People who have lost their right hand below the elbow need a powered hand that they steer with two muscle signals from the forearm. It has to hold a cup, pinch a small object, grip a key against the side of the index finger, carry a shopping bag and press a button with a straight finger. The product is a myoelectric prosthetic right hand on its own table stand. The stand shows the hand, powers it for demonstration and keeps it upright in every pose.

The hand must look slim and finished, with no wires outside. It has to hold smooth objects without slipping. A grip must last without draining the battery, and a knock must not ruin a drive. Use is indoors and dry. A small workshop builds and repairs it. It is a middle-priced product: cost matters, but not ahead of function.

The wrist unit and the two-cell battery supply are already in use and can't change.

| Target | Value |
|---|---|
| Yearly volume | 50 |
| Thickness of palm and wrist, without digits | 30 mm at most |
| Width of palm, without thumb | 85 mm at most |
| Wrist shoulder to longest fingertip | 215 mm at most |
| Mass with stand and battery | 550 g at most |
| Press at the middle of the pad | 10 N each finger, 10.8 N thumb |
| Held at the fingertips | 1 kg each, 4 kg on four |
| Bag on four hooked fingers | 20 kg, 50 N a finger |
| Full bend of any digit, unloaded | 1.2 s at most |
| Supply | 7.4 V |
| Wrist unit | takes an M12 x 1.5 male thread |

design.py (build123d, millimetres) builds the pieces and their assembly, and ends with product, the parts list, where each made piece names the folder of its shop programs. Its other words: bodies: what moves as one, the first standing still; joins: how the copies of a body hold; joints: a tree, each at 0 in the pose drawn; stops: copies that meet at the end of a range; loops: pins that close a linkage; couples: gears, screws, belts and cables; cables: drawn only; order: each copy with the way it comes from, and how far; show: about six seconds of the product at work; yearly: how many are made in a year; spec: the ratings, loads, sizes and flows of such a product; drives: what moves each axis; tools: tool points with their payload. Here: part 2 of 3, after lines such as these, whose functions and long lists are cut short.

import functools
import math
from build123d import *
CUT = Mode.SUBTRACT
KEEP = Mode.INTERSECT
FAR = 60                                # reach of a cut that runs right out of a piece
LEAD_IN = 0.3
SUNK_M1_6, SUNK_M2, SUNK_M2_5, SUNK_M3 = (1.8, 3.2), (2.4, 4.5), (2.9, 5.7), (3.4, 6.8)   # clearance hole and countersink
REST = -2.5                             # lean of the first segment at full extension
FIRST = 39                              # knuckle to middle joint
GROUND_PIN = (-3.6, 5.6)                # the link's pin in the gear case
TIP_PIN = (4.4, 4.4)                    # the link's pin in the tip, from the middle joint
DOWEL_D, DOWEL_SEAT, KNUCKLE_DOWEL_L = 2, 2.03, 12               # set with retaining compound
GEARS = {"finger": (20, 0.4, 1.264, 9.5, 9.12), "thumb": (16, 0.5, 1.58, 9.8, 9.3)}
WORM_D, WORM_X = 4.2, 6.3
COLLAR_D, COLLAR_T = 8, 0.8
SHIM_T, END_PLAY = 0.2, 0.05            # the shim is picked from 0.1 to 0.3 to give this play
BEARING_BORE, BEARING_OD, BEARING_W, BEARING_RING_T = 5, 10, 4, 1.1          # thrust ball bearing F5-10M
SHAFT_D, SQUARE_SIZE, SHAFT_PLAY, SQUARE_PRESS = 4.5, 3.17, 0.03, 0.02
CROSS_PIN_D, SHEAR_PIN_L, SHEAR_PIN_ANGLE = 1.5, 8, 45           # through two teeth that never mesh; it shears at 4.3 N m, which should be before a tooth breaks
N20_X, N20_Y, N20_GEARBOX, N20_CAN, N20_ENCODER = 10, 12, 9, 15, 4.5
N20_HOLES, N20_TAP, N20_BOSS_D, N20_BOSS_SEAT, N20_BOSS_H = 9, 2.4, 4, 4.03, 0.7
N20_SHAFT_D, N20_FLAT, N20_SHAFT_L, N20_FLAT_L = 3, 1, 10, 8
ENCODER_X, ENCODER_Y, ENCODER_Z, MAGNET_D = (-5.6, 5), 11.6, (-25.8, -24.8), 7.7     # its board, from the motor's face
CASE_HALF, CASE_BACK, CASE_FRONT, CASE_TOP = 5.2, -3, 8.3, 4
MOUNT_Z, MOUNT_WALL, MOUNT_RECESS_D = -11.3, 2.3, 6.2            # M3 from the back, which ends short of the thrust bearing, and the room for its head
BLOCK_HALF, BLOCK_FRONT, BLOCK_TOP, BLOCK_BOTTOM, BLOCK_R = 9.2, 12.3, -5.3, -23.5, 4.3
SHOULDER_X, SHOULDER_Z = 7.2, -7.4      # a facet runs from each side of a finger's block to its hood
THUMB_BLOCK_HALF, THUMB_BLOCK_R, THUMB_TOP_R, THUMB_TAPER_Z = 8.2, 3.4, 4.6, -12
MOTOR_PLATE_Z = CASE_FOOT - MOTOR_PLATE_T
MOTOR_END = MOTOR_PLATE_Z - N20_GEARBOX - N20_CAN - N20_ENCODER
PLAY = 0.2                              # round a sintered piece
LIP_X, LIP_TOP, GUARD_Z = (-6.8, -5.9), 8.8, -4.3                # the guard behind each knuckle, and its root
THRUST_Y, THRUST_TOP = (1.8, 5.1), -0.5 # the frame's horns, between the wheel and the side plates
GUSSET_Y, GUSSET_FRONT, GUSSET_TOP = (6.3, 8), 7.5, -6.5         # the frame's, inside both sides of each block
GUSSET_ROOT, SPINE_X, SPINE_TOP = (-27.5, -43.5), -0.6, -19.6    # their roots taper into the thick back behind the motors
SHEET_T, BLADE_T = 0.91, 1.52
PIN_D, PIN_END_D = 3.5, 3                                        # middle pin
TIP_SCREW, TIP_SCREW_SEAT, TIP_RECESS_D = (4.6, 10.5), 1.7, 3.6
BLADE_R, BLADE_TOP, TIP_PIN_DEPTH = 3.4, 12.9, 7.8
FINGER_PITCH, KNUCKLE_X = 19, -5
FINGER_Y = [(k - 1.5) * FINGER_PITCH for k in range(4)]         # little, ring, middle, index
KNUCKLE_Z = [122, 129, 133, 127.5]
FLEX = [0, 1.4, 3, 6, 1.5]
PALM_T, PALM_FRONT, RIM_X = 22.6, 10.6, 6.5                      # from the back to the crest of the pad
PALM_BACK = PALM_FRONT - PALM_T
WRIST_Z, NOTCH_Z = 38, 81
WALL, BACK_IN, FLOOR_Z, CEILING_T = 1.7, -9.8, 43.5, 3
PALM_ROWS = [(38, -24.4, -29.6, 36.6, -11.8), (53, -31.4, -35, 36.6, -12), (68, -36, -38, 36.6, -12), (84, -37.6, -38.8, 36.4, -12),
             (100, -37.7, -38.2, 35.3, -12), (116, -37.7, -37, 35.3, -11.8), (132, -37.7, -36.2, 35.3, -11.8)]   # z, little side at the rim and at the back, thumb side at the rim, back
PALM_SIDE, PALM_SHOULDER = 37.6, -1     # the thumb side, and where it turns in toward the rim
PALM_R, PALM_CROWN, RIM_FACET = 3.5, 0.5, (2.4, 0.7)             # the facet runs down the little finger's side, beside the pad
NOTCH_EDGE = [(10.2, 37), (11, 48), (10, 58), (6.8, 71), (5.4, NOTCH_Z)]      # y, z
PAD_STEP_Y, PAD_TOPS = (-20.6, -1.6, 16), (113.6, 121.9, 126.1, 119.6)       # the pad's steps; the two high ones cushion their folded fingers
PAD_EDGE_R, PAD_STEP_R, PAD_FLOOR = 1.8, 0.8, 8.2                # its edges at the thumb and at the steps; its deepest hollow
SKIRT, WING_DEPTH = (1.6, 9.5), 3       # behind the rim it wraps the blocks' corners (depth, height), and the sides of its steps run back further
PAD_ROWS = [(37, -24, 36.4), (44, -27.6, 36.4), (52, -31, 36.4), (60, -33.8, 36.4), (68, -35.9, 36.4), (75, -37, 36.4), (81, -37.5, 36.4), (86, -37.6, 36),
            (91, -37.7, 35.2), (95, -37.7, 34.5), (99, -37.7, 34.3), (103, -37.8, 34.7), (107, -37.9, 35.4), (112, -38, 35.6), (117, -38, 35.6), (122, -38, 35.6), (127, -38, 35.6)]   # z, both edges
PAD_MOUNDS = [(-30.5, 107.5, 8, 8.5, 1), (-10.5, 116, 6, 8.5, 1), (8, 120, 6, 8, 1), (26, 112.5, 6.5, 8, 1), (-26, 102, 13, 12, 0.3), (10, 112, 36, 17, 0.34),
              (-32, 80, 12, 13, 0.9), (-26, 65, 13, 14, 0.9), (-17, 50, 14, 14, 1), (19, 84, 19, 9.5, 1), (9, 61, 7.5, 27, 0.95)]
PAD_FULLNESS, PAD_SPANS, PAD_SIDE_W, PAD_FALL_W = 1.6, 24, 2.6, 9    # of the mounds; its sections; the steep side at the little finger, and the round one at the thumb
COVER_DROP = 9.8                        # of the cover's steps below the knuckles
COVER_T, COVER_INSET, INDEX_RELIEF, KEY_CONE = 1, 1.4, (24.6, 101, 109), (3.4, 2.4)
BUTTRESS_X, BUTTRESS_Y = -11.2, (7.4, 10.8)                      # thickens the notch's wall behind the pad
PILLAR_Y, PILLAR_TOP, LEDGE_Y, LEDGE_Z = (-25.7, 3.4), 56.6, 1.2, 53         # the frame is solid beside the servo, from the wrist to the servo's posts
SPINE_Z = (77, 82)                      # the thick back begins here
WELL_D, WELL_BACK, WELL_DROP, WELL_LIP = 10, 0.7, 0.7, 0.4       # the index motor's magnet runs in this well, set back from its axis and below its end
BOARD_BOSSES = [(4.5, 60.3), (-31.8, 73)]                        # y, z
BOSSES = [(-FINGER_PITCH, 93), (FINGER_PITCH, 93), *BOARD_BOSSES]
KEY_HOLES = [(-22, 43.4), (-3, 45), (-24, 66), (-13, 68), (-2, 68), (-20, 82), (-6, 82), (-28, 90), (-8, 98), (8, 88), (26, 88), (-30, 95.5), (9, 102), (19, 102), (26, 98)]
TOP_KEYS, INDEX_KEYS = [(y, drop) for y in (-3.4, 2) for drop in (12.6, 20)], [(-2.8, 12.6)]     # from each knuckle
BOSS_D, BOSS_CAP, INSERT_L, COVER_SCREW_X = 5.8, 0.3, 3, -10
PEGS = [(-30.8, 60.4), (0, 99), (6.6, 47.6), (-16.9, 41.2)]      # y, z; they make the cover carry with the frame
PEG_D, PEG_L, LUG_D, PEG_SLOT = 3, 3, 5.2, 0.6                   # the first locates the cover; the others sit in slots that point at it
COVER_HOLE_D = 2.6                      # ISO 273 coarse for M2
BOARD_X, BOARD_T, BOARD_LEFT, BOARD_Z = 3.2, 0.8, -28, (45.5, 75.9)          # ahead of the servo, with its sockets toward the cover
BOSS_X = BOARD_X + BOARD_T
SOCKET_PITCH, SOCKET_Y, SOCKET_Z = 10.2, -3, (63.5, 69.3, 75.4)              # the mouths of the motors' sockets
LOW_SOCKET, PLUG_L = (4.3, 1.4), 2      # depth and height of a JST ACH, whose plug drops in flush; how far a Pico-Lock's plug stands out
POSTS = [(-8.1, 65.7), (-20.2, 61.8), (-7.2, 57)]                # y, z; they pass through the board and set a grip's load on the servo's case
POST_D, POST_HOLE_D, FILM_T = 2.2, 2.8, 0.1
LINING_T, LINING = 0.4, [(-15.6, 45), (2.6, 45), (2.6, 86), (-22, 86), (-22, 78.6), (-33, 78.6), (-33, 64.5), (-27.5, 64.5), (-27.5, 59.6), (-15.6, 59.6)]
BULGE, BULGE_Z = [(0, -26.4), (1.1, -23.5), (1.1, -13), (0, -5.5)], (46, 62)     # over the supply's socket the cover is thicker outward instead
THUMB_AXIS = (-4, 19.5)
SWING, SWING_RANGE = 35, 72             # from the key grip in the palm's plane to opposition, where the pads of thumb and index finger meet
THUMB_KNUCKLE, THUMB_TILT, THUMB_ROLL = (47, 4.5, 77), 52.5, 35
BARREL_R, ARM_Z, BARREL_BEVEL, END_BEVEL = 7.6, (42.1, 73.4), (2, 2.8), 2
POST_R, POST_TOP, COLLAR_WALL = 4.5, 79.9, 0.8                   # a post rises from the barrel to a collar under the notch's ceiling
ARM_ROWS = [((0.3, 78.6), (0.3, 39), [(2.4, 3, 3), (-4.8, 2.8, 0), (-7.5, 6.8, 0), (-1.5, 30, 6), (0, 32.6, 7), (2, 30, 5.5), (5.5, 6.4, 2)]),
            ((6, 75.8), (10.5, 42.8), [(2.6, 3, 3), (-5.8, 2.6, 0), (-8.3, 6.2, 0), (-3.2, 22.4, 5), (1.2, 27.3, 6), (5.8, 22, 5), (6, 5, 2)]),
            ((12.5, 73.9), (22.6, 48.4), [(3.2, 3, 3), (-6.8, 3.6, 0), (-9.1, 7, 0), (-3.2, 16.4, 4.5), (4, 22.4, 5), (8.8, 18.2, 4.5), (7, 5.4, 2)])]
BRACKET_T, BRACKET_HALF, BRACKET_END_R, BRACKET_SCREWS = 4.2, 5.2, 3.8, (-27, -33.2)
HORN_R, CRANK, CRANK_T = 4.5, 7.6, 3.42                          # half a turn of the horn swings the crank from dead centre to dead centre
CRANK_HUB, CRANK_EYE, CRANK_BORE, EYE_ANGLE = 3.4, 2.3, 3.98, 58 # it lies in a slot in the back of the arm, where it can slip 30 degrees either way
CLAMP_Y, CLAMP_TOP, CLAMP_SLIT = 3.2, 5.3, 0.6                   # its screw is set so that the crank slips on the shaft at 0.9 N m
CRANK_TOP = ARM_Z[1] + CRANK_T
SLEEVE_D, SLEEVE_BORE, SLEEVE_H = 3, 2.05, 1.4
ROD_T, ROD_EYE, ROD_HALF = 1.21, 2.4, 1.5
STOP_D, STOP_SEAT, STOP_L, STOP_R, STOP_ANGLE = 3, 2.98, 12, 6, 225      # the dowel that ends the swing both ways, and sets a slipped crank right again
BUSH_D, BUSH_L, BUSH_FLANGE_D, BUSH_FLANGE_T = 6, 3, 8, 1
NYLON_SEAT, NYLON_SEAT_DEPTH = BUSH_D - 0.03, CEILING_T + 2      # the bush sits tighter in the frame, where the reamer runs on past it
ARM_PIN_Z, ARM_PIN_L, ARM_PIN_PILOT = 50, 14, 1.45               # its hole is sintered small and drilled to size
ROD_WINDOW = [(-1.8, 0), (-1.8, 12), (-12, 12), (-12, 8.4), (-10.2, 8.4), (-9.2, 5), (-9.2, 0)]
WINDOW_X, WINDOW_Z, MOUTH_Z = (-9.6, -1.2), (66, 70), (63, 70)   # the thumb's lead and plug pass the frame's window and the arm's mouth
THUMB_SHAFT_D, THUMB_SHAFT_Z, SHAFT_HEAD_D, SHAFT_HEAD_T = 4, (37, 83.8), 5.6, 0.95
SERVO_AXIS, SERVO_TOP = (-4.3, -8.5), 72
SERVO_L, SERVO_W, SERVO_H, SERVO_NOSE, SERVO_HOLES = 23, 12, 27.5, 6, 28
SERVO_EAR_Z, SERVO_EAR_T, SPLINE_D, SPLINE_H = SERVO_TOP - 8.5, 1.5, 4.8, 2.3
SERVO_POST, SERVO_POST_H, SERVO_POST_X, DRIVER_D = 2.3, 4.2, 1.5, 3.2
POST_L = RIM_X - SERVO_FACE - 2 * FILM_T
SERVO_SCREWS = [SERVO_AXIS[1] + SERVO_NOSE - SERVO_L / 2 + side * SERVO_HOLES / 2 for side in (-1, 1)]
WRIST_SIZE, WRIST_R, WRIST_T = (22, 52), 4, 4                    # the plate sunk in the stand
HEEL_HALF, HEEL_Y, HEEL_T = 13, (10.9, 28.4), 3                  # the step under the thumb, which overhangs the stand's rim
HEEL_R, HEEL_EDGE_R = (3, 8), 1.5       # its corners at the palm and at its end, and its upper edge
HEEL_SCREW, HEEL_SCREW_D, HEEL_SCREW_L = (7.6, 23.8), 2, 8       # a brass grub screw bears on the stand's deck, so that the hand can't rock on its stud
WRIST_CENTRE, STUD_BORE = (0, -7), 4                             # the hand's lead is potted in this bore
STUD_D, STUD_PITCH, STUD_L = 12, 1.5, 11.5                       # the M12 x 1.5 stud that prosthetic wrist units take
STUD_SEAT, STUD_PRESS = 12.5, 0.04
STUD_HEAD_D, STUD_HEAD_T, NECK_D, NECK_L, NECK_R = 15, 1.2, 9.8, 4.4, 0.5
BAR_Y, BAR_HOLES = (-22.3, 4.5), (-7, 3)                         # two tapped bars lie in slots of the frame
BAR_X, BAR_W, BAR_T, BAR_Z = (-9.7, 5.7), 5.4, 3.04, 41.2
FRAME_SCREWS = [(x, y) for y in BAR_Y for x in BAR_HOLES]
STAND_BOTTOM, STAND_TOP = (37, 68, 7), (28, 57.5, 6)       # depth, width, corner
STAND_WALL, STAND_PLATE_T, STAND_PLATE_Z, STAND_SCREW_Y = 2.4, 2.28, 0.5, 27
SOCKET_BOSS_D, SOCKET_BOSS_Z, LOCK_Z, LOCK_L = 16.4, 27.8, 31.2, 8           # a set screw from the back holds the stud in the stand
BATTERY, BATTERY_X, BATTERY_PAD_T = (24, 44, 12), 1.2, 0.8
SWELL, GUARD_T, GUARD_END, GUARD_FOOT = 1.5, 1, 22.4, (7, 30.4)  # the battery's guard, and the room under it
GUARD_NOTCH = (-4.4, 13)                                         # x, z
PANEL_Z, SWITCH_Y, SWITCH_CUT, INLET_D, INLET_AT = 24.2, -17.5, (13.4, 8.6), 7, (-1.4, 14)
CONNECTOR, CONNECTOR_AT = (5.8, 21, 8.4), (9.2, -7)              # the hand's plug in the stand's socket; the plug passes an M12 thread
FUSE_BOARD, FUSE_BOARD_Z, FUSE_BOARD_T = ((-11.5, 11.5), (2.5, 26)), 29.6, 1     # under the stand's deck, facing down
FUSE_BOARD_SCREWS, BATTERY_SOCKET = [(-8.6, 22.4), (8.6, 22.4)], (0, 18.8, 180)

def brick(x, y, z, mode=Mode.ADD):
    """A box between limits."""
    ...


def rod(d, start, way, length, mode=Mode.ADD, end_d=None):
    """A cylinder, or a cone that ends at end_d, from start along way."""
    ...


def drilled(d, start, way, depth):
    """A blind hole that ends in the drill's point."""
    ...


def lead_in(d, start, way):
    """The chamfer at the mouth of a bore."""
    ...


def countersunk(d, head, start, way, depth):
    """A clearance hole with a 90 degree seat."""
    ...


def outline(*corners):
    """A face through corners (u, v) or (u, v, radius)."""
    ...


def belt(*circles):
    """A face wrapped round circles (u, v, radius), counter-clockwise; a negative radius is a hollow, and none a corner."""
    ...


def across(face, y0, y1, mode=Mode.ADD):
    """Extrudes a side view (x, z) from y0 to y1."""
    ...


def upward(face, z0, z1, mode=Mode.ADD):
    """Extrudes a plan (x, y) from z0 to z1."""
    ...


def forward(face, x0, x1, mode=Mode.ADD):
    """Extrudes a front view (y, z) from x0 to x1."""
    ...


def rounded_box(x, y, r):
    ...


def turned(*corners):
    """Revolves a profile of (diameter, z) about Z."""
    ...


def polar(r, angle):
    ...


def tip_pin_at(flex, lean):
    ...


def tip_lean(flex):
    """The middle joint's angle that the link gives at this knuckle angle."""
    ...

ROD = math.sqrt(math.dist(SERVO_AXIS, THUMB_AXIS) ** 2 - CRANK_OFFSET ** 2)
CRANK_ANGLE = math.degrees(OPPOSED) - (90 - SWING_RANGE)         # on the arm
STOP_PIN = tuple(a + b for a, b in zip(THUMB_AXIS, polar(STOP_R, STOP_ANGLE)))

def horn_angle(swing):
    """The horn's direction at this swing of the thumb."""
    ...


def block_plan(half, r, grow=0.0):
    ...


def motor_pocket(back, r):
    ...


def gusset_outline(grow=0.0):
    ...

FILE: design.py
def make_tip_blade():
    with BuildPart() as blade:
        upward(belt((0, 0, BLADE_R), (3.6, -3.6, 1), (-0.6, 4.6, 8.7), (6.4, BLADE_TOP - 0.8, 0.8), (2.4, BLADE_TOP - 0.8, 0.8)), 0, BLADE_T)
        for (x, y), d in (((0, 0), PIN_D), (TIP_PIN, DOWEL_SEAT), (TIP_SCREW, 1.6)):
            rod(d, (x, y, 0), (0, 0, 1), BLADE_T, CUT)
    return blade.part


# ---------------------------------------------------------------- palm
def palm_section(z, rim, edge, thumb, back, wall):
    """The frame across the palm, or with wall the room inside it."""
    rim, edge, thumb, side = rim + wall, edge + wall, thumb - wall, PALM_SIDE - wall
    corner, front = BACK_IN if wall else back + PALM_CROWN, RIM_X + (0.5 if wall else 0.2)
    with BuildSketch(Plane.XY.offset(z)) as section:
        with BuildLine():
            Polyline((corner, edge), (front - RIM_FACET[0], rim - RIM_FACET[1]), (front, rim), (front, thumb))
            TangentArc((PALM_SHOULDER, side), (front, thumb), tangent=(1, 0))
            Line((PALM_SHOULDER, side), (corner, side))
            if wall:
                Line((corner, side), (corner, edge))
            else:
                ThreePointArc((corner, side), (back, (edge + side) / 2), (corner, edge))
        make_face()
        fillet(section.vertices().sort_by(Axis.X)[:2], PALM_R - wall)
    return section.sketch.face()


def notch(grow=0.0, ceiling=0.0):
    """Front view of the thumb's notch."""
    edge = [(y - grow, z + ceiling * (z == NOTCH_Z)) for y, z in NOTCH_EDGE]
    with BuildSketch() as sketch:
        with BuildLine():
            Spline(*edge)
            Polyline(edge[-1], (FAR, edge[-1][1]), (FAR, edge[0][1]), edge[0])
        make_face()
    return sketch.face()


def column(k, spare=0.0):
    """The y limits of one finger's share of the palm."""
    return (FINGER_Y[k] - FINGER_PITCH / 2 - spare if k else -FAR, FINGER_Y[k] + FINGER_PITCH / 2 + spare if k < 3 else FAR)


@functools.cache
def palm_room():
    spine = KNUCKLE_X + SPINE_X
    root = outline((CASE_BACK, GUSSET_ROOT[1]), (SPINE_X, GUSSET_ROOT[1]), (GUSSET_FRONT, GUSSET_ROOT[0]), (GUSSET_FRONT, FAR), (CASE_BACK, FAR))
    with BuildPart() as room:
        loft([palm_section(*row, WALL) for row in PALM_ROWS])
        forward(notch(WALL, CEILING_T), -FAR, FAR, CUT)
        brick((-FAR, FAR), (-FAR, FAR), (0, FLOOR_Z), CUT)
        # behind the motors the back is solid, and a rib rises from it on each side of each finger
        across(outline((PALM_BACK, SPINE_Z[0]), (BACK_IN, SPINE_Z[0]), (spine, SPINE_Z[1]), (spine, 200), (PALM_BACK, 200)), -FAR, FAR, CUT)
        for y, z in zip(FINGER_Y, KNUCKLE_Z):
            for side in (-1, 1):
                across(Pos(KNUCKLE_X, z) * root, *sorted((y + side * GUSSET_Y[0], y + side * (FINGER_PITCH - GUSSET_Y[0]))), CUT)
        # the servo's posts
        for y, side in zip(SERVO_SCREWS, (-1, 1)):
            brick((-FAR, SERVO_POST_X), (y - side * SERVO_POST, side * FAR), (SERVO_EAR_Z - SERVO_POST_H, SERVO_EAR_Z), CUT)
        # a pillar rises from each nut bar; the board lies on them, and the cover on their outer parts
        for y, side, edge in zip(PILLAR_Y, (-1, 1), (BOARD_LEFT - PLAY, PILLAR_Y[1])):
            brick((-FAR, BOARD_X), (y, side * FAR), (FLOOR_Z, SERVO_EAR_Z), CUT)
            brick((-FAR, FAR), (edge, side * FAR), (FLOOR_Z, PILLAR_TOP), CUT)
        brick((-FAR, BOARD_X), (LEDGE_Y, FAR), (LEDGE_Z, SERVO_EAR_Z), CUT)
    return room.part


def peg_seat(peg, d):
    """Front view: round at the first peg, a slot at the others."""
    with BuildSketch() as seat:
        with Locations(peg):
            if peg == PEGS[0]:
                Circle(d / 2)
            else:
                SlotCenterToCenter(PEG_SLOT, d, math.degrees(math.atan2(peg[1] - PEGS[0][1], peg[0] - PEGS[0][0])))
    return seat.face()


def make_palm_frame():
    seat = KNUCKLE_X + CASE_BACK
    with BuildPart() as frame:
        loft([palm_section(*row, 0) for row in PALM_ROWS])
        brick((RIM_X, FAR), (-FAR, FAR), (0, 200), CUT)
        forward(notch(), -FAR, FAR, CUT)
        add(palm_room(), mode=CUT)
        buttress = outline((BUTTRESS_Y[0], FLOOR_Z), (BUTTRESS_Y[1] - 1, FLOOR_Z), (BUTTRESS_Y[1], FLOOR_Z + 4), (BUTTRESS_Y[1], NOTCH_Z), (NOTCH_EDGE[-1][0] - 1, NOTCH_Z), (NOTCH_EDGE[-2][0] - 1, NOTCH_EDGE[-2][1]), (BUTTRESS_Y[0], SERVO_EAR_Z))
        forward(buttress, BUTTRESS_X, BOARD_X - PLAY)
        for k, (y, z) in enumerate(zip(FINGER_Y, KNUCKLE_Z)):
            low, high = column(k)
            brick((PALM_BACK + WALL - 0.4, seat), (max(low, -35.6), min(high, 36)), (z + BLOCK_BOTTOM - PLAY, z))
            brick((seat, FAR), (low, high), (z + BLOCK_BOTTOM - PLAY, 200), CUT)
            brick((-FAR, FAR), (low, high), (z + GUARD_Z, 200), CUT)
        for k, (y, z) in enumerate(zip(FINGER_Y, KNUCKLE_Z)):
            low, high = column(k)
            low, high = max(low, -34.2), min(high, 34.2)
            forward(outline((low, z + BLOCK_TOP), (high, z + BLOCK_TOP), (high, z + LIP_TOP, 2), (low, z + LIP_TOP, 2)), KNUCKLE_X + LIP_X[0], KNUCKLE_X + LIP_X[1])
            for side in [s for s in (-1, 1) if 0 <= k + s < len(FINGER_Y)]:
                rib = outline((LIP_X[1], BLOCK_TOP), (CASE_BACK, BLOCK_TOP), (CASE_BACK, CASE_TOP + 1), (LIP_X[1] + 1.2, LIP_TOP - 1), (LIP_X[1], LIP_TOP - 1))
                across(Pos(KNUCKLE_X, z) * rib, *sorted((y + side * (FINGER_PITCH / 2 - 1.3), y + side * FINGER_PITCH / 2)))
            # horns behind the brass cheeks take the thrust of a grip; the thick back and two gussets run on into the block
            for side in (-1, 1):
                brick((KNUCKLE_X + LIP_X[1], seat), (y + side * THRUST_Y[0], y + side * THRUST_Y[1]), (z + BLOCK_TOP, z + THRUST_TOP))
                across(Pos(KNUCKLE_X, z) * gusset_outline(), *sorted(y + side * width for width in GUSSET_Y))
            brick((seat, KNUCKLE_X + SPINE_X), (y - GUSSET_Y[0], y + GUSSET_Y[0]), (z + BLOCK_BOTTOM - 1, z + SPINE_TOP))
            rod(3.4, (seat, y, z + MOUNT_Z), (-1, 0, 0), FAR, CUT)
            rod(MOUNT_RECESS_D, (seat - MOUNT_WALL, y, z + MOUNT_Z), (-1, 0, 0), FAR, CUT)
        # posts for the cover's screws; the lower two carry the board
        for y, z in BOSSES:
            rod(BOSS_D, (BACK_IN - 0.5, y, z), (1, 0, 0), (BOARD_X if (y, z) in BOARD_BOSSES else BOSS_X) - BACK_IN + 0.5)
            countersunk(COVER_HOLE_D, SUNK_M2[1], (COVER_SCREW_X, y, z), (1, 0, 0), RIM_X - COVER_SCREW_X)
            rod(SUNK_M2[1], (COVER_SCREW_X, y, z), (-1, 0, 0), FAR, CUT)
        # the servo lies in a recess of the back; a driver reaches its screws from above
        brick((SERVO_AXIS[0] - SERVO_W / 2 - PLAY, BACK_IN), (SERVO_SCREWS[0] + SERVO_POST, SERVO_SCREWS[1] - SERVO_POST), (SERVO_TOP - SERVO_H - PLAY, SERVO_TOP + PLAY), CUT)
        for y in SERVO_SCREWS:
            rod(3, (SERVO_AXIS[0], y, SERVO_EAR_Z), (0, 0, -1), SERVO_POST_H, CUT)
            rod(DRIVER_D, (SERVO_AXIS[0], y, SERVO_EAR_Z), (0, 0, 1), 100, CUT)
        # seats of the cover's pegs
        for peg in PEGS:
            forward(peg_seat(peg, LUG_D), RIM_X - PEG_L - 2.4, RIM_X)
            forward(peg_seat(peg, PEG_D + PLAY), RIM_X - PEG_L - 2 * PLAY, RIM_X, CUT)
        # thumb: upper bush in its collar, ways for rod and lead
        rod(BUSH_FLANGE_D + 2 * (PLAY + COLLAR_WALL), (*THUMB_AXIS, NOTCH_Z), (0, 0, -1), BUSH_FLANGE_T - PLAY)
        rod(BUSH_FLANGE_D + 2 * PLAY, (*THUMB_AXIS, NOTCH_Z), (0, 0, -1), BUSH_FLANGE_T, CUT)
        drilled(NYLON_SEAT, (*THUMB_AXIS, NOTCH_Z), (0, 0, 1), NYLON_SEAT_DEPTH)
        lead_in(NYLON_SEAT, (*THUMB_AXIS, NOTCH_Z), (0, 0, 1))
        upward(outline(*ROD_WINDOW), CRANK_TOP - 0.5, CRANK_TOP + 2, CUT)
        forward(rounded_box((0, 12), WINDOW_Z, 0.5), *WINDOW_X, CUT)
        # the index motor's magnet dips into the ceiling; its well opens to the cover, so that it runs free when a load on the finger sways the motor
        x, y, floor = KNUCKLE_X + WORM_X - WELL_BACK, FINGER_Y[3], KNUCKLE_Z[3] + MOTOR_END - WELL_DROP
        rod(WELL_D + 2 * COLLAR_WALL, (x, y, floor), (0, 0, -1), COLLAR_WALL)
        rod(WELL_D, (x, y, floor), (0, 0, 1), CEILING_T, CUT)
        brick((x, FAR), (y - WELL_D / 2, y + WELL_D / 2), (floor + WELL_LIP, floor + CEILING_T), CUT)
        upward(Pos(KNUCKLE_X, FINGER_Y[3]) * motor_pocket(WORM_X, 0.8), NOTCH_Z + CEILING_T + PLAY, KNUCKLE_Z[3], CUT)
        # wrist
        rod(STUD_HEAD_D + 3 * PLAY, (*WRIST_CENTRE, WRIST_Z), (0, 0, 1), FLOOR_Z - WRIST_Z, CUT)
        for x, y in FRAME_SCREWS:
            rod(SUNK_M3[0], (x, y, WRIST_Z), (0, 0, 1), BAR_Z - WRIST_Z, CUT)
        for y in BAR_Y:
            brick((BAR_X[0] - 0.1, FAR), (y - BAR_W / 2 - PLAY, y + BAR_W / 2 + PLAY), (BAR_Z, BAR_Z + BAR_T + PLAY), CUT)
    return frame.part


def pad_height(y, z):
    """The mounds run into one another, and none passes the crest."""
    hollow = math.prod(1 - share * math.exp(-(((y - at_y) / wide) ** 2 + ((z - at_z) / tall) ** 2) ** PAD_FULLNESS) for at_y, at_z, wide, tall, share in PAD_MOUNDS)
    return PALM_FRONT - (PALM_FRONT - PAD_FLOOR) * hollow


def pad_section(z, edge, thumb):
    """The pad across the palm: a steep side, mounds and hollows, and a round toward the thumb."""
    first, last, back = edge + PAD_SIDE_W, thumb - PAD_FALL_W, RIM_X - WING_DEPTH - 0.5
    crest = [(pad_height(y, z), y) for y in (first + (last - first) * k / PAD_SPANS for k in range(PAD_SPANS + 1))]
    quarter = [math.radians(a) for a in (0, 22, 45, 68)]
    rise = [(RIM_X + (crest[0][0] - 0.1 - RIM_X) * math.sin(a) ** 0.8, edge + PAD_SIDE_W * (1 - math.cos(a) ** 0.8)) for a in quarter]
    fall = [(RIM_X + (crest[-1][0] - RIM_X) * math.sin(a), thumb - PAD_FALL_W * (1 - math.cos(a))) for a in quarter[::-1]]
    points = [(back, edge), *rise, *crest, *fall]
    steps = [0, 3.5, 5, 6.2, 7.3, *(8.6 + 2.5 * k for k in range(PAD_SPANS + 1)), *(8.6 + 2.5 * PAD_SPANS + step for step in (3.3, 6.3, 8.6, 10))]
    return Wire([Edge.make_spline([Vector(x, y, z) for x, y in points], parameters=steps), *Wire.make_polygon([(RIM_X, thumb, z), (back, thumb, z), (back, edge, z)], close=False).edges()])


def wing(k, reach, mode):
    """Under the side of the pad's step, above the shoulder of the lower finger's block."""
    brick((RIM_X - WING_DEPTH, FAR), (PAD_STEP_Y[k], reach), (KNUCKLE_Z[k] + SHOULDER_Z + PLAY, 200), mode)


@functools.cache
def pad_skin():
    limits = (-FAR, *PAD_STEP_Y, FAR)
    with BuildPart() as behind:
        brick((-FAR, RIM_X), (-FAR, FAR), (0, 200))
        for low, high, top in zip(limits, (*PAD_STEP_Y, FINGER_Y[3]), PAD_TOPS):
            across(outline((RIM_X, top - SKIRT[1]), (RIM_X, 200), (RIM_X - SKIRT[0], 200), (RIM_X - SKIRT[0], top - SKIRT[1] / 2)), low, high, CUT)
        for k in (0, 1):
            wing(k, FINGER_Y[k + 1], CUT)
    with BuildPart() as skin:
        add(Solid.make_loft([pad_section(*row) for row in PAD_ROWS]))
        add(behind.part, mode=CUT)
        forward(notch(), -FAR, FAR, CUT)
        fillet([edge for edge in skin.edges(Select.LAST) if edge.center().X > RIM_X + 2.5 and edge.length > 40], PAD_EDGE_R)
        brick((-FAR, FAR), (-FAR, FAR), (0, WRIST_Z + 0.1), CUT)
        for low, high, top in zip(limits, limits[1:], PAD_TOPS):
            brick((-FAR, FAR), (low, high), (top, 200), CUT)
        fillet([edge for edge in skin.edges() if edge.center().X > RIM_X + 1 and edge.bounding_box().min.Z > min(PAD_TOPS) - 0.1], PAD_STEP_R)
    return skin.part


@functools.cache
def block_rooms():
    """Where the knuckle blocks and the head of the wrist's stud stand ahead of the rim."""
    with BuildPart() as rooms:
        rod(STUD_HEAD_D + 3 * PLAY, (*WRIST_CENTRE, WRIST_Z), (0, 0, 1), COVER_INSET)
        for y, z in zip(FINGER_Y, KNUCKLE_Z):
            upward(Pos(KNUCKLE_X, y) * block_plan(BLOCK_HALF, BLOCK_R, 0.15), z + BLOCK_BOTTOM - PLAY, z)
        for k in (0, 1):
            wing(k, FINGER_Y[k] + FINGER_PITCH / 2, CUT)
    return rooms.part


def cover_steps(drop, steps):
    """Corners of a stepped edge, from the index finger to the little one."""
    edges = [29.5, *steps, -35]
    return [corner for k, z in enumerate(KNUCKLE_Z[::-1]) for corner in ((edges[k], z - drop), (edges[k + 1], z - drop))]


def insert_holes(mode):
    """The seats of the cover's inserts."""
    for y, z in BOSSES:
        rod(3, (BOSS_X, y, z), (1, 0, 0), INSERT_L, mode)

def make_palm_cover():
    top = cover_steps(COVER_DROP, (PAD_STEP_Y[2] - COVER_INSET, COVER_INSET, COVER_INSET - FINGER_PITCH))
    foot = cover_steps(COVER_INSET - BLOCK_BOTTOM, (FINGER_PITCH + COVER_INSET, -COVER_INSET, -FINGER_PITCH - COVER_INSET))
    side = [(edge + COVER_INSET, max(z, WRIST_Z + COVER_INSET)) for z, edge, _ in PAD_ROWS[8::-1]]
    inner = [(y - COVER_INSET, max(z, WRIST_Z + COVER_INSET) + COVER_INSET * (z == NOTCH_Z)) for y, z in NOTCH_EDGE]
    with BuildPart() as cover:
        forward(outline(*top, (top[-1][0], 96), *side, *inner, (top[0][0], inner[-1][1])), RIM_X, RIM_X + COVER_T)
        forward(outline(*top, *foot[::-1]), RIM_X, KNUCKLE_X + BLOCK_FRONT + COVER_T)
        # the pad thins toward the thumb's side, so the cover ends short of it there
        brick((KNUCKLE_X + BLOCK_FRONT + 0.1, FAR), (INDEX_RELIEF[0], FAR), INDEX_RELIEF[1:], CUT)
        add(block_rooms(), mode=CUT)
        forward(outline(*LINING), RIM_X - LINING_T, RIM_X)
        upward(outline(*[(RIM_X + COVER_T + rise, y) for rise, y in BULGE]), *BULGE_Z)
        for y, z in POSTS:
            rod(POST_D, (RIM_X, y, z), (-1, 0, 0), POST_L - LEAD_IN)
            rod(POST_D, (RIM_X - POST_L + LEAD_IN, y, z), (-1, 0, 0), LEAD_IN, end_d=POST_D - 2 * LEAD_IN)
        for y, z in BOSSES:
            rod(BOSS_D, (BOSS_X, y, z), (1, 0, 0), RIM_X + COVER_T - BOSS_X)
            rod(BOSS_D - 1, (RIM_X + COVER_T, y, z), (1, 0, 0), BOSS_CAP, end_d=BOSS_D - 2)
        insert_holes(CUT)
        for y, z in PEGS:
            rod(PEG_D, (RIM_X, y, z), (-1, 0, 0), PEG_L - LEAD_IN)
            rod(PEG_D, (RIM_X - PEG_L + LEAD_IN, y, z), (-1, 0, 0), LEAD_IN, end_d=PEG_D - 2 * LEAD_IN)
        # the silicone keys into these
        for y, z in KEY_HOLES:
            rod(KEY_CONE[0], (RIM_X, y, z), (1, 0, 0), COVER_T, CUT, end_d=KEY_CONE[1])
            rod(KEY_CONE[0], (RIM_X, y, z), (-1, 0, 0), LINING_T, CUT)
        for k, (y, z) in enumerate(zip(FINGER_Y, KNUCKLE_Z)):
            for off, drop in TOP_KEYS if k < 3 else INDEX_KEYS:
                rod(KEY_CONE[0], (KNUCKLE_X + BLOCK_FRONT, y + off, z - drop), (1, 0, 0), COVER_T, CUT, end_d=KEY_CONE[1])
    return cover.part


def make_palm_pad():
    with BuildPart() as pad:
        add(pad_skin())
        add(block_rooms(), mode=CUT)
        add(make_palm_cover(), mode=CUT)
        insert_holes(CUT)
    return pad.part


# ---------------------------------------------------------------- thumb arm: origin on its axis at the table, x along the arm
THUMB_SEAT = Pos(*THUMB_KNUCKLE) * Rot(0, THUMB_TILT, 0) * Rot(0, 0, 180 + THUMB_ROLL)
BRACKET_SEAT = Plane((CASE_BACK, 0, 0), x_dir=(0, 0, 1), z_dir=(-1, 0, 0)).location


def arm_section(top, foot, rounds):
    down = Vector(foot[0] - top[0], 0, foot[1] - top[1])
    return Plane((top[0], 0, top[1]), x_dir=(0, 1, 0), z_dir=down.cross(Vector(0, 1, 0))) * belt(*[(y, -depth, r) for y, depth, r in rounds])


def arm_end():
    """The block's plan and the bracket's, with the same seven rounds as the arm's sections."""
    r, half, front, back = THUMB_BLOCK_R, THUMB_BLOCK_HALF, BLOCK_FRONT, CASE_BACK - BRACKET_T
    rounds = [(front - r, r - half, r), (front, half - END_BEVEL, 0), (front - END_BEVEL, half, 0), (0, half + 0.1 - 2, 2),
              (back + 4.5, half - 4.5, 4.5), (back + 4.5, 4.5 - half, 4.5), (WORM_X, 2 - half - 0.1, 2)]
    return THUMB_SEAT * Pos(0, 0, BLOCK_BOTTOM - PLAY) * belt(*rounds)


def stop_way():
    """Plan of the room that the stop's dowel sweeps in the arm."""
    ends = [STOP_ANGLE - 90 + swing for swing in (0, SWING_RANGE)]
    with BuildSketch() as way:
        add(outline((0, 0), *[polar(FAR, angle) for angle in ends]))
        for angle in ends:
            with PolarLocations(FAR / 2, 1, angle):
                Rectangle(FAR, STOP_D)
        Circle(STOP_R - STOP_D / 2 - 2 * PLAY, mode=CUT)
    return way.face()


def make_thumb_arm():
    (low, high), root = ARM_Z, ARM_ROWS[0][0][0]
    with BuildPart() as pockets:
        # the encoder's square board passes right through
        upward(motor_pocket(WORM_X + ENCODER_X[0] - PLAY, 0.8), MOTOR_PLATE_Z + ENCODER_Z[0] - 0.6, 0)
        rod(MAGNET_D + 0.9, (WORM_X, 0, MOTOR_END - 0.6), (0, 0, 1), N20_ENCODER)
        extrude(BRACKET_SEAT * bracket_outline(PLAY), amount=FAR / 3)
        for z in BRACKET_SCREWS:
            rod(3.5, (CASE_BACK, 0, z), (1, 0, 0), 5)
    with BuildPart() as arm:
        loft([*[arm_section(*row) for row in ARM_ROWS], arm_end()])
        brick((-FAR, FAR), (-FAR, FAR), (0, low), CUT)
        turned((0, low), (2 * BARREL_R, low), (2 * BARREL_R, high - BARREL_BEVEL[1]), (2 * (BARREL_R - BARREL_BEVEL[0]), high), (2 * POST_R, high), (2 * POST_R, POST_TOP), (0, POST_TOP))
        # the crank's slot opens to the back, and the rod passes the post in a groove
        brick((-FAR, root), (-FAR, FAR), (high, CRANK_TOP + PLAY), CUT)
        rod(2 * (CRANK_HUB + 1.5 * PLAY), (0, 0, high), (0, 0, 1), CRANK_T + PLAY, CUT)
        upward(outline((-FAR, -FAR), (root, -FAR), (root, FAR), (-FAR, FAR)) - Face(Wire.make_circle(POST_R - 2 * PLAY)), CRANK_TOP, CRANK_TOP + SLEEVE_H + PLAY, CUT)
        add(THUMB_SEAT * pockets.part, mode=CUT)
        rod(THUMB_SHAFT_D, (0, 0, 0), (0, 0, 1), 100, CUT)
        lead_in(THUMB_SHAFT_D, (0, 0, ARM_Z[0]), (0, 0, 1))
        upward(stop_way(), ARM_Z[0], WRIST_Z - WRIST_T + STOP_L + 2 * PLAY, CUT)
        # the lead rises inside the heel and leaves close to the shaft, through a mouth as wide as the swing
        across(outline((3, 54), (12, 56), (12, 66), (8, MOUTH_Z[1]), (3, MOUTH_Z[1])), -5.5, 4, CUT)
        upward(outline((4, -5.5), (4, 3), (-FAR, 3), (-FAR, -FAR), (1, -FAR), (1, -5.5)), *MOUTH_Z, CUT)
        rod(ARM_PIN_PILOT, (0, -FAR, ARM_PIN_Z), (0, 1, 0), 2 * FAR, CUT)
    return arm.part


def bracket_outline(grow=0.0):
    r = 2.5
    corners = [(BLOCK_BOTTOM + r, r - BRACKET_HALF), (LIP_TOP - r, r - BRACKET_HALF), (LIP_TOP - r, BRACKET_HALF - r), (BLOCK_BOTTOM + r, BRACKET_HALF - r)]
    return belt((BRACKET_SCREWS[1], 0, BRACKET_END_R + grow), *[(x, y, r + grow) for x, y in corners])


def make_thumb_bracket():
    with BuildPart() as bracket:
        upward(bracket_outline(), 0, BRACKET_T)
        # thin behind the wheel and the link's pin, where it only guards
        brick((GUARD_Z, FAR), (-FAR, FAR), (0, CASE_BACK - LIP_X[1]), CUT)
        rod(3.4, (MOUNT_Z, 0, 0), (0, 0, 1), BRACKET_T, CUT)
        rod(MOUNT_RECESS_D, (MOUNT_Z, 0, MOUNT_WALL), (0, 0, 1), BRACKET_T, CUT)
        for z in BRACKET_SCREWS:
            countersunk(*SUNK_M2_5, (z, 0, BRACKET_T), (0, 0, -1), BRACKET_T)
    return bracket.part


THUMB_SHAFT_PROFILE = [(THUMB_SHAFT_D - 0.8, THUMB_SHAFT_Z[1]), (THUMB_SHAFT_D - SHAFT_PLAY, THUMB_SHAFT_Z[1] - 0.4), (THUMB_SHAFT_D - SHAFT_PLAY, THUMB_SHAFT_Z[0] + SHAFT_HEAD_T),
                       (SHAFT_HEAD_D, THUMB_SHAFT_Z[0] + SHAFT_HEAD_T), (SHAFT_HEAD_D, THUMB_SHAFT_Z[0])]


def make_thumb_shaft():
    with BuildPart() as shaft:
        turned((0, THUMB_SHAFT_Z[1]), *THUMB_SHAFT_PROFILE, (0, THUMB_SHAFT_Z[0]))
        rod(CROSS_PIN_D, (0, -FAR, ARM_PIN_Z), (0, 1, 0), 2 * FAR, CUT)
    return shaft.part


BUSH_PROFILE = [(BUSH_D - 0.4, BUSH_L), (BUSH_D + 0.03, BUSH_L - 0.4), (BUSH_D + 0.03, 0), (BUSH_FLANGE_D, 0), (BUSH_FLANGE_D, -BUSH_FLANGE_T)]


def make_thumb_bush():
    with BuildPart() as bush:
        turned((THUMB_SHAFT_D, BUSH_L - LEAD_IN), (THUMB_SHAFT_D + 2 * LEAD_IN, BUSH_L), *BUSH_PROFILE,
               (THUMB_SHAFT_D + 2 * LEAD_IN, -BUSH_FLANGE_T), (THUMB_SHAFT_D, LEAD_IN - BUSH_FLANGE_T))
    return bush.part


CRANK_PIN = polar(CRANK, EYE_ANGLE)


def crank_blank():
    r = 0.8
    with BuildPart() as blank:
        upward(belt((*CRANK_PIN, CRANK_EYE), (r - CRANK_HUB, CLAMP_TOP - r, r), (0, 0, CRANK_HUB)), 0, CRANK_T)
        rod(CRANK_BORE, (0, 0, 0), (0, 0, 1), CRANK_T, CUT)
    return blank.part


def make_thumb_crank():
    """A slit clamp: a knock on the thumb turns the shaft in it, and spares the servo."""
    seat = (-CRANK_HUB, CLAMP_Y, CRANK_T / 2)
    with BuildPart() as crank:
        add(crank_blank())
        rod(2, (*CRANK_PIN, 0), (0, 0, 1), CRANK_T, CUT)
        brick((-CLAMP_SLIT / 2, CLAMP_SLIT / 2), (0, FAR), (0, CRANK_T), CUT)
        rod(SUNK_M1_6[0], seat, (1, 0, 0), CRANK_HUB, CUT)
        rod(1.6, seat, (1, 0, 0), FAR, CUT)
    return crank.part


def make_servo_rod():
    side, waist = ROD_HALF + 4, 4.2
    with BuildPart() as link:
        upward(belt((0, 0, ROD_EYE), (waist, -side, -4), (ROD - waist, -side, -4), (ROD, 0, ROD_EYE), (ROD - waist, side, -4), (waist, side, -4)), 0, ROD_T)
        for x in (0, ROD):
            rod(SLEEVE_D, (x, 0, 0), (0, 0, 1), ROD_T, CUT)
    return link.part


SLEEVE_PROFILE = [(SLEEVE_D - 0.05, SLEEVE_H), (SLEEVE_D - 0.05, 0)]


def make_rod_sleeve():
    with BuildPart() as sleeve:
        turned((SLEEVE_BORE, SLEEVE_H), *SLEEVE_PROFILE, (SLEEVE_BORE, 0))
    return sleeve.part


# ---------------------------------------------------------------- wrist, stand and board
def wrist_outline(grow=0.0):
    return rounded_box(*((-size / 2 - grow, size / 2 + grow) for size in WRIST_SIZE), WRIST_R + grow)


def heel_outline(grow=0.0):
    half, (root, end), (small, large) = HEEL_HALF + grow, (HEEL_Y[0] - grow, HEEL_Y[1] + grow), (r + grow for r in HEEL_R)
    return outline((-half, root, small), (half, root, small), (half, end, large), (-half, end, large))


def make_wrist_plate():
    with BuildPart() as plate:
        upward(heel_outline(), WRIST_T + PLAY, WRIST_T + HEEL_T)
        fillet(plate.edges().group_by(Axis.Z)[-1], HEEL_EDGE_R)
        upward(wrist_outline(), 0, WRIST_T)
        upward(wrist_outline() & heel_outline(), WRIST_T, WRIST_T + PLAY)
        rod(HEEL_SCREW_D, (*HEEL_SCREW, 0), (0, 0, 1), WRIST_T + HEEL_T, CUT)
        for at, d, top in ((WRIST_CENTRE, STUD_SEAT, WRIST_T), (THUMB_AXIS, BUSH_D, WRIST_T + HEEL_T), (STOP_PIN, STOP_SEAT, WRIST_T + HEEL_T)):
            rod(d, (*at, top), (0, 0, -1), top, CUT)
            lead_in(d, (*at, top), (0, 0, -1))
        for x, y in FRAME_SCREWS:
            countersunk(*SUNK_M3, (x, y, 0), (0, 0, 1), WRIST_T)
    return plate.part


def make_nut_bar():
    with BuildPart() as bar:
        upward(rounded_box(BAR_X, (-BAR_W / 2, BAR_W / 2), 1), 0, BAR_T)
        with Locations(*[(x, 0) for x in BAR_HOLES]):
            Hole(1.5)
    return bar.part


STUD_TOP, STUD_CHAMFER = WRIST_T + STUD_HEAD_T, (STUD_D - NECK_D) / 2
STUD_PROFILE = [(NECK_D, -STUD_L), (STUD_D, STUD_CHAMFER - STUD_L), (STUD_D, -NECK_L), (NECK_D, -NECK_L), (NECK_D, 0), (STUD_SEAT - 2 * LEAD_IN, 0),
                (STUD_SEAT + STUD_PRESS, LEAD_IN), (STUD_SEAT + STUD_PRESS, WRIST_T), (STUD_HEAD_D, WRIST_T), (STUD_HEAD_D, STUD_TOP)]


def make_wrist_stud():
    """Origin on the wrist plate's underside, which is the shoulder of the thread; the leads pass through it."""
    with BuildPart() as stud:
        turned((STUD_BORE, -STUD_L), *STUD_PROFILE, (STUD_BORE, STUD_TOP))
        fillet([edge for edge in stud.edges().filter_by(GeomType.CIRCLE) if abs(edge.radius - NECK_D / 2) < 0.01 and edge.arc_center.Z > -STUD_L + 1], NECK_R)
        for z, way in ((-STUD_L, 1), (STUD_TOP, -1)):
            lead_in(STUD_BORE, (0, 0, z), (0, 0, way))
    return stud.part


def stand_plan(z, inset=0.0):
    depth, width, r = (a + (b - a) * z / WRIST_Z for a, b in zip(STAND_BOTTOM, STAND_TOP))
    return rounded_box((inset - depth / 2, depth / 2 - inset), (inset - width / 2, width / 2 - inset), r - inset)


DECK_Z = WRIST_Z - WRIST_T - STAND_WALL
LOCK_X = -(STAND_BOTTOM[0] + (STAND_TOP[0] - STAND_BOTTOM[0]) * LOCK_Z / WRIST_Z) / 2     # the back wall at the set screw
REBATE_Z = STAND_PLATE_Z + STAND_PLATE_T
POST_Z, GUARD_TOP = REBATE_Z + GUARD_T, REBATE_Z + BATTERY_PAD_T + BATTERY[2] + SWELL + GUARD_T
BACK_SLOPE = math.degrees(math.atan((STAND_BOTTOM[0] - STAND_TOP[0]) / 2 / WRIST_Z))
PANEL = Pos(-STAND_BOTTOM[0] / 2, 0, 0) * Rot(0, BACK_SLOPE, 0) * Pos(0, 0, PANEL_Z) * Rot(0, -90, 0)    # on the back wall, z outward


def make_stand():
    with BuildPart() as stand:
        loft([Plane.XY.offset(z) * stand_plan(z) for z in (0, WRIST_Z)], ruled=True)
        fillet(stand.edges().group_by(Axis.Z)[-1], 1.2)
        chamfer(stand.edges().group_by(Axis.Z)[0], 0.6)
        loft([Plane.XY.offset(z) * stand_plan(z, STAND_WALL + 0.02) for z in (0, DECK_Z)], ruled=True, mode=CUT)
        for side in (-1, 1):
            upward(rounded_box((-3.5, 3.5), sorted((side * (STAND_SCREW_Y - 3.4), side * 31.6)), 1), POST_Z, POST_Z + 7)
            rod(4, (0, side * STAND_SCREW_Y, POST_Z), (0, 0, 1), 7, CUT)
        upward(stand_plan(0, 1.7), 0, REBATE_Z, CUT)
        upward(wrist_outline(PLAY), WRIST_Z - WRIST_T, WRIST_Z, CUT)
        # the socket of the wrist's stud, with a rib for the set screw
        rod(SOCKET_BOSS_D, (*WRIST_CENTRE, SOCKET_BOSS_Z), (0, 0, 1), DECK_Z - SOCKET_BOSS_Z)
        brick((LOCK_X + 1, 0), (WRIST_CENTRE[1] - 3.2, WRIST_CENTRE[1] + 3.2), (SOCKET_BOSS_Z, DECK_Z))
        rod(STUD_D + 2 * PLAY, (*WRIST_CENTRE, SOCKET_BOSS_Z), (0, 0, 1), FAR, CUT)
        lead_in(STUD_D + 2 * PLAY, (*WRIST_CENTRE, WRIST_Z - WRIST_T), (0, 0, -1))
        rod(3.2, (*WRIST_CENTRE, LOCK_Z), (-1, 0, 0), FAR, CUT)
        rod(4, (LOCK_X + 5, WRIST_CENTRE[1], LOCK_Z), (-1, 0, 0), FAR, CUT)
        for x, y in FUSE_BOARD_SCREWS:
            rod(BOSS_D, (x, y, FUSE_BOARD_Z), (0, 0, 1), DECK_Z - FUSE_BOARD_Z)
            rod(3, (x, y, FUSE_BOARD_Z), (0, 0, 1), 3.6, CUT)
        with Locations(PANEL):
            with Locations((0, SWITCH_Y)):
                Box(SWITCH_CUT[1], SWITCH_CUT[0], 3 * STAND_WALL, mode=CUT)
            with Locations(INLET_AT):
                Cylinder(INLET_D / 2 + 0.1, 3 * STAND_WALL, mode=CUT)
    return stand.part


def make_stand_plate():
    with BuildPart() as plate:
        upward(stand_plan(0, 2), 0, STAND_PLATE_T)
        for side in (-1, 1):
            countersunk(*SUNK_M3, (0, side * STAND_SCREW_Y, 0), (0, 0, 1), STAND_PLATE_T)
    return plate.part


def make_battery_guard():
    """A roof over the battery; the stand's screws clamp its feet."""
    x, outer = (BATTERY_X - BATTERY[0] / 2, BATTERY_X + BATTERY[0] / 2), GUARD_END + GUARD_T
    with BuildPart() as guard:
        forward(outline((-outer, REBATE_Z), (outer, REBATE_Z), (outer, GUARD_TOP, 2 * GUARD_T), (-outer, GUARD_TOP, 2 * GUARD_T)), *x)
        forward(outline((-GUARD_END, 0), (GUARD_END, 0), (GUARD_END, GUARD_TOP - GUARD_T, GUARD_T), (-GUARD_END, GUARD_TOP - GUARD_T, GUARD_T)), *x, CUT)
        for side in (-1, 1):
            upward(rounded_box((-GUARD_FOOT[0], GUARD_FOOT[0]), sorted((side * GUARD_END, side * GUARD_FOOT[1])), 0.5), REBATE_Z, POST_Z)
            rod(SUNK_M3[0], (0, side * STAND_SCREW_Y, REBATE_Z), (0, 0, 1), GUARD_T, CUT)
        # the battery's leads leave through this notch
        brick((x[0], GUARD_NOTCH[0]), (-FAR, 0), (POST_Z + GUARD_T, GUARD_NOTCH[1]), CUT)
    return guard.part


def board_corners():
    """Front view (y, z): inside the rim, with an ear for each screw and a bay for the thumb's lead."""
    (low, high), right, left = BOARD_Z, 2.2, BOARD_LEFT
    return [(right, high), (-35, high), (-32.8, 63.6), (left, 63.6), (left, 50.4), (-25.6, low), (right, low), (right, 57), (7.9, 57), (6.3, 63.6), (right, 63.6)]


def board_outline():
    return outline(*[(y, z, 1) for y, z in board_corners()])


def make_control_board():
    with BuildPart() as board:
        upward(board_outline(), 0, BOARD_T)
        with Locations(*BOARD_BOSSES):
            Hole(1.1)
        with Locations(*POSTS):
            Hole(POST_HOLE_D / 2)
    return board.part


def make_fuse_board():
    with BuildPart() as board:
        upward(rounded_box(*FUSE_BOARD, 3), 0, FUSE_BOARD_T)
        with Locations(*FUSE_BOARD_SCREWS):
            Hole(1.1)
    return board.part


# ---------------------------------------------------------------- bought parts
def make_gearmotor():
    """N20, face at z = 0, with the encoder's board and magnet on its tail."""
    can_end = -N20_GEARBOX - N20_CAN
    with BuildPart() as motor:
        rod(N20_Y, (0, 0, -N20_GEARBOX), (0, 0, -1), N20_CAN)
        brick((-N20_X / 2, N20_X / 2), (-FAR, FAR), (-FAR, FAR), KEEP)
        upward(rounded_box((-N20_X / 2, N20_X / 2), (-N20_Y / 2, N20_Y / 2), 0.8), -N20_GEARBOX, 0)
        rod(N20_BOSS_D, (0, 0, 0), (0, 0, 1), N20_BOSS_H)
        rod(MAGNET_D, (0, 0, can_end), (0, 0, -1), N20_ENCODER)
        upward(rounded_box(ENCODER_X, (-ENCODER_Y / 2, ENCODER_Y / 2), 0.3), *ENCODER_Z)
        rod(N20_SHAFT_D + 0.04, (0, 0, N20_BOSS_H), (0, 0, -1), 4, CUT)
        for side in (-1, 1):
            rod(1.6, (0, side * N20_HOLES / 2, 0), (0, 0, -1), N20_TAP, CUT)
    return motor.part


def make_gearmotor_shaft():
    with BuildPart() as shaft:
        rod(N20_SHAFT_D, (0, 0, N20_BOSS_H - 3.95), (0, 0, 1), N20_SHAFT_L + 3.95 - N20_BOSS_H)
        brick((N20_FLAT, FAR), (-FAR, FAR), (N20_SHAFT_L - N20_FLAT_L, FAR), CUT)
    return shaft.part


def make_shaft_ring():
    """The thrust bearing's turning washer, with its balls and cage."""
    top = BEARING_W - BEARING_RING_T
    with BuildPart() as ring:
        turned((BEARING_BORE, 0), (BEARING_OD - 0.2, 0), (BEARING_OD - 0.2, BEARING_RING_T), (9, BEARING_RING_T), (9, top), (6, top), (6, BEARING_RING_T), (BEARING_BORE, BEARING_RING_T))
    return ring.part


def make_housing_ring():
    with BuildPart() as ring:
        turned((BEARING_BORE + 0.2, BEARING_W - BEARING_RING_T), (BEARING_OD, BEARING_W - BEARING_RING_T), (BEARING_OD, BEARING_W), (BEARING_BORE + 0.2, BEARING_W))
    return ring.part


def make_servo():
    """Origin on its output axis, at the top of the case."""
    ear = SERVO_EAR_Z - SERVO_TOP
    holes = [y - SERVO_AXIS[1] for y in SERVO_SCREWS]
    with BuildPart() as servo:
        upward(rounded_box((-SERVO_W / 2, SERVO_W / 2), (SERVO_NOSE - SERVO_L, SERVO_NOSE), 1), -SERVO_H, -3)
        upward(belt((0, 0, SERVO_W / 2 - 0.2), (0, -6.5, 2.6)), -3, 0)
        upward(rounded_box((-4, 4), (holes[0] - 2, holes[1] + 2), 1), ear, ear + SERVO_EAR_T)
        for y in holes:
            rod(2.2, (0, y, ear), (0, 0, 1), SERVO_EAR_T, CUT)
        rod(SPLINE_D + 0.04, (0, 0, 0), (0, 0, -1), 4, CUT)
    return servo.part


def make_servo_film():
    """On the face that the board's chips look at."""
    with BuildPart() as film:
        brick((SERVO_W / 2, SERVO_W / 2 + FILM_T), (SERVO_NOSE - SERVO_L + 1, SERVO_NOSE - 1), (-SERVO_H, -3))
    return film.part


def make_servo_spline():
    with BuildPart() as spline:
        turned((0, -3.95), (SPLINE_D, -3.95), (SPLINE_D, SPLINE_H), (2, SPLINE_H), (2, -2), (0, -2))
    return spline.part


HORN_TOP, HORN_T, HORN_SEAT = CRANK_TOP - SERVO_TOP, 3, SPLINE_H + 0.8


def make_servo_horn():
    """Its screw is sunk, since the rod passes over it."""
    with BuildPart() as horn:
        upward(belt((0, 0, 3.6), (HORN_R, 0, 2.1)), HORN_TOP - HORN_T, HORN_TOP)
        rod(7, (0, 0, 0.4), (0, 0, 1), HORN_TOP - 1)
        rod(SPLINE_D, (0, 0, 0), (0, 0, 1), SPLINE_H, CUT)
        rod(2.2, (0, 0, 0), (0, 0, 1), HORN_TOP, CUT)
        rod(4.2, (0, 0, HORN_SEAT), (0, 0, 1), HORN_TOP, CUT)
        rod(2, (HORN_R, 0, HORN_TOP), (0, 0, -1), HORN_T, CUT)
    return horn.part


def socket(width, depth, height, plug=PLUG_L):
    """A socket with its keyed plug in it; the mouth is at the origin and faces -y."""
    with BuildPart() as part:
        brick((-width / 2, width / 2), (0, depth), (0, height))
        if plug:
            brick((0.5 - width / 2, width / 2 - 0.5), (-plug, 0), (0.3, height - 0.3))
    return part.part


def make_motor_socket():
    return socket(9, *LOW_SOCKET, 0)


def make_servo_socket():
    return socket(5.4, *LOW_SOCKET, 0)


def make_supply_socket():
    return socket(12, 7.6, 2)


def make_wrist_connector():
    """An inline plug, latched in its socket."""
    width, length, height = CONNECTOR
    with BuildPart() as connector:
        brick((-width / 2, width / 2), (-length / 2, length / 2), (0, width))
        brick((-width / 4, width / 4), (-length / 3, length / 6), (width, height))
    return connector.part


def make_inlet():
    with BuildPart() as inlet:
        turned((5, 1), (8.5, 1), (8.5, 0), (INLET_D, 0), (INLET_D, -6), (5, -6), (5, -9), (0, -9), (0, -4), (5, -4))
    return inlet.part


def make_inlet_nut():
    with BuildPart() as nut:
        with BuildSketch():
            RegularPolygon(INLET_D / 2 + 1, 6, major_radius=False, rotation=30)
            Circle(INLET_D / 2, mode=CUT)
        extrude(amount=2)
    return nut.part


def make_main_switch():
    """Snap-in rocker; the bezel bears at z = 0."""
    depth, width = SWITCH_CUT[1] - PLAY, SWITCH_CUT[0] - PLAY
    with BuildPart() as switch:
        brick((-depth / 2, depth / 2), (-width / 2, width / 2), (-10, 0))
        upward(rounded_box((-5.2, 5.2), (-7.5, 7.5), 0.8), 0, 1.4)
        forward(outline((-5, 1.4), (5, 1.4), (5, 3.6), (0, 2.2), (-5, 1.8)), -3.4, 3.4)
        for side in (-1, 1):
            forward(outline((side * width / 2, -STAND_WALL - 0.05), (side * (width / 2 + 0.5), -STAND_WALL - 0.05), (side * width / 2, -6)), -2, 2)
            brick((-1.8, 1.8), (side * 2.4, side * 2.9), (-13, -10))
    return switch.part


def make_battery():
    with BuildPart() as battery:
        Box(*BATTERY, align=(Align.CENTER, Align.CENTER, Align.MIN))
        fillet(battery.edges().filter_by(Axis.Y), 2.5)
    return battery.part


def make_battery_pad():
    with BuildPart() as pad:
        Box(*BATTERY[:2], BATTERY_PAD_T, align=(Align.CENTER, Align.CENTER, Align.MIN))
    return pad.part


def screw(d, length, head, height, sunk=False):
    """Origin under a raised head, or on top of a countersunk one, whose height is that of its rim; the shank points to -z."""
    with BuildPart() as part:
        crown = [(head, 0), *[(head, -height)] * (height > 0), (d, (d - head) / 2 - height)] if sunk else [(head * 0.7, height), (head, height / 2), (head, 0), (d, 0)]
        turned((0, crown[0][1]), *crown, (d, -length), (0, -length))
        with BuildSketch(Plane.XY.offset(crown[0][1])):
            RegularPolygon(0.3 * d, 6, major_radius=False)
        extrude(amount=-0.45 * d, mode=CUT)
    return part.part


def insert(d, length):
    with BuildPart() as part:
        turned((d, 0), (d + 1, 0), (d + 1, -length), (d, -length))
    return part.part


def dowel(d, length):
    with BuildPart() as part:
        turned((0, 0), (0.8 * d, 0), (d, d / 10), (d, length - d / 10), (0.8 * d, length), (0, length))
    return part.part


def coiled_pin(length):
    """Origin in its middle."""
    with BuildPart() as part:
        bore, end = 0.4 * CROSS_PIN_D, length / 2
        half = [(bore, end), (CROSS_PIN_D - 0.1, end), (CROSS_PIN_D, end - 0.5)]
        turned(*half, *[(d, -z) for d, z in half[::-1]])
    return part.part


def make_worm_shim():
    with BuildPart() as shim:
        turned((BEARING_BORE, 0), (COLLAR_D, 0), (COLLAR_D, SHIM_T), (BEARING_BORE, SHIM_T))
    return shim.part


def set_screw(d, length):
    with BuildPart() as part:
        turned((0, 0), (d, 0), (d, 0.12 * d - length), (0.76 * d, -length), (0, -length))
    return part.part


# ---------------------------------------------------------------- places
DIGITS = ["little", "ring", "middle", "index", "thumb"]
TIP_NAMES = ["Short tip-1", "Medium tip-1", "Long tip-1", "Short tip-2", "Thumb tip-1"]
ARM = Pos(*THUMB_AXIS, 0) * Rot(0, 0, 90 - SWING)
KNUCKLES = [Pos(KNUCKLE_X, y, z) for y, z in zip(FINGER_Y, KNUCKLE_Z)] + [ARM * THUMB_SEAT]
SEGMENTS = [at * Rot(0, REST + flex, 0) for at, flex in zip(KNUCKLES, FLEX)]

TIP_PLACES = [at * Pos(0, 0, FIRST) * Rot(0, tip_lean(flex), 0) for at, flex in zip(SEGMENTS, FLEX)]
TEETH = [GEARS["thumb" if name == "thumb" else "finger"][0] for name in DIGITS]
WORMS = [at * Pos(WORM_X, 0, 0) * Rot(0, 0, teeth * (REST + flex + SHEAR_PIN_ANGLE)) for at, flex, teeth in zip(KNUCKLES, FLEX, TEETH)]
MOTORS = [at * Pos(WORM_X, 0, MOTOR_PLATE_Z) for at in KNUCKLES]
LINK_ANGLES = [math.degrees(math.atan2(x - GROUND_PIN[0], z - GROUND_PIN[1])) for x, z in (tip_pin_at(flex, tip_lean(flex)) for flex in FLEX)]
LINKS = [at * Pos(GROUND_PIN[0], 0, GROUND_PIN[1]) * Rot(0, angle, 0) for at, angle in zip(KNUCKLES, LINK_ANGLES)]
SERVO = Pos(*SERVO_AXIS, SERVO_TOP)
SHEAR_PINS = [at * Rot(0, 90 + SHEAR_PIN_ANGLE, 0) for at in SEGMENTS]
HORN = SERVO * Rot(0, 0, horn_angle(SWING))
CLAMP = ARM * Pos(0, 0, ARM_Z[1]) * Rot(0, 0, CRANK_ANGLE - EYE_ANGLE)
ROD_PINS = [HORN * Pos(HORN_R, 0, HORN_TOP), CLAMP * Pos(*CRANK_PIN, CRANK_T)]
ROD_WAY = ROD_PINS[1].position - ROD_PINS[0].position
BOARD = Pos(BOARD_X, 0, 0) * Plane.YZ.location
MOTOR_SOCKETS = [(SOCKET_Y - column * SOCKET_PITCH, SOCKET_Z[row], 180) for column, row in ((2, 1), (1, 0), (1, 2), (0, 2), (0, 0))]   # y, z, turn
FUSES = Pos(0, 0, FUSE_BOARD_Z) * Rot(0, 180, 0)
WRIST = Pos(*WRIST_CENTRE, WRIST_Z - WRIST_T)
BRACKET = KNUCKLES[4] * BRACKET_SEAT
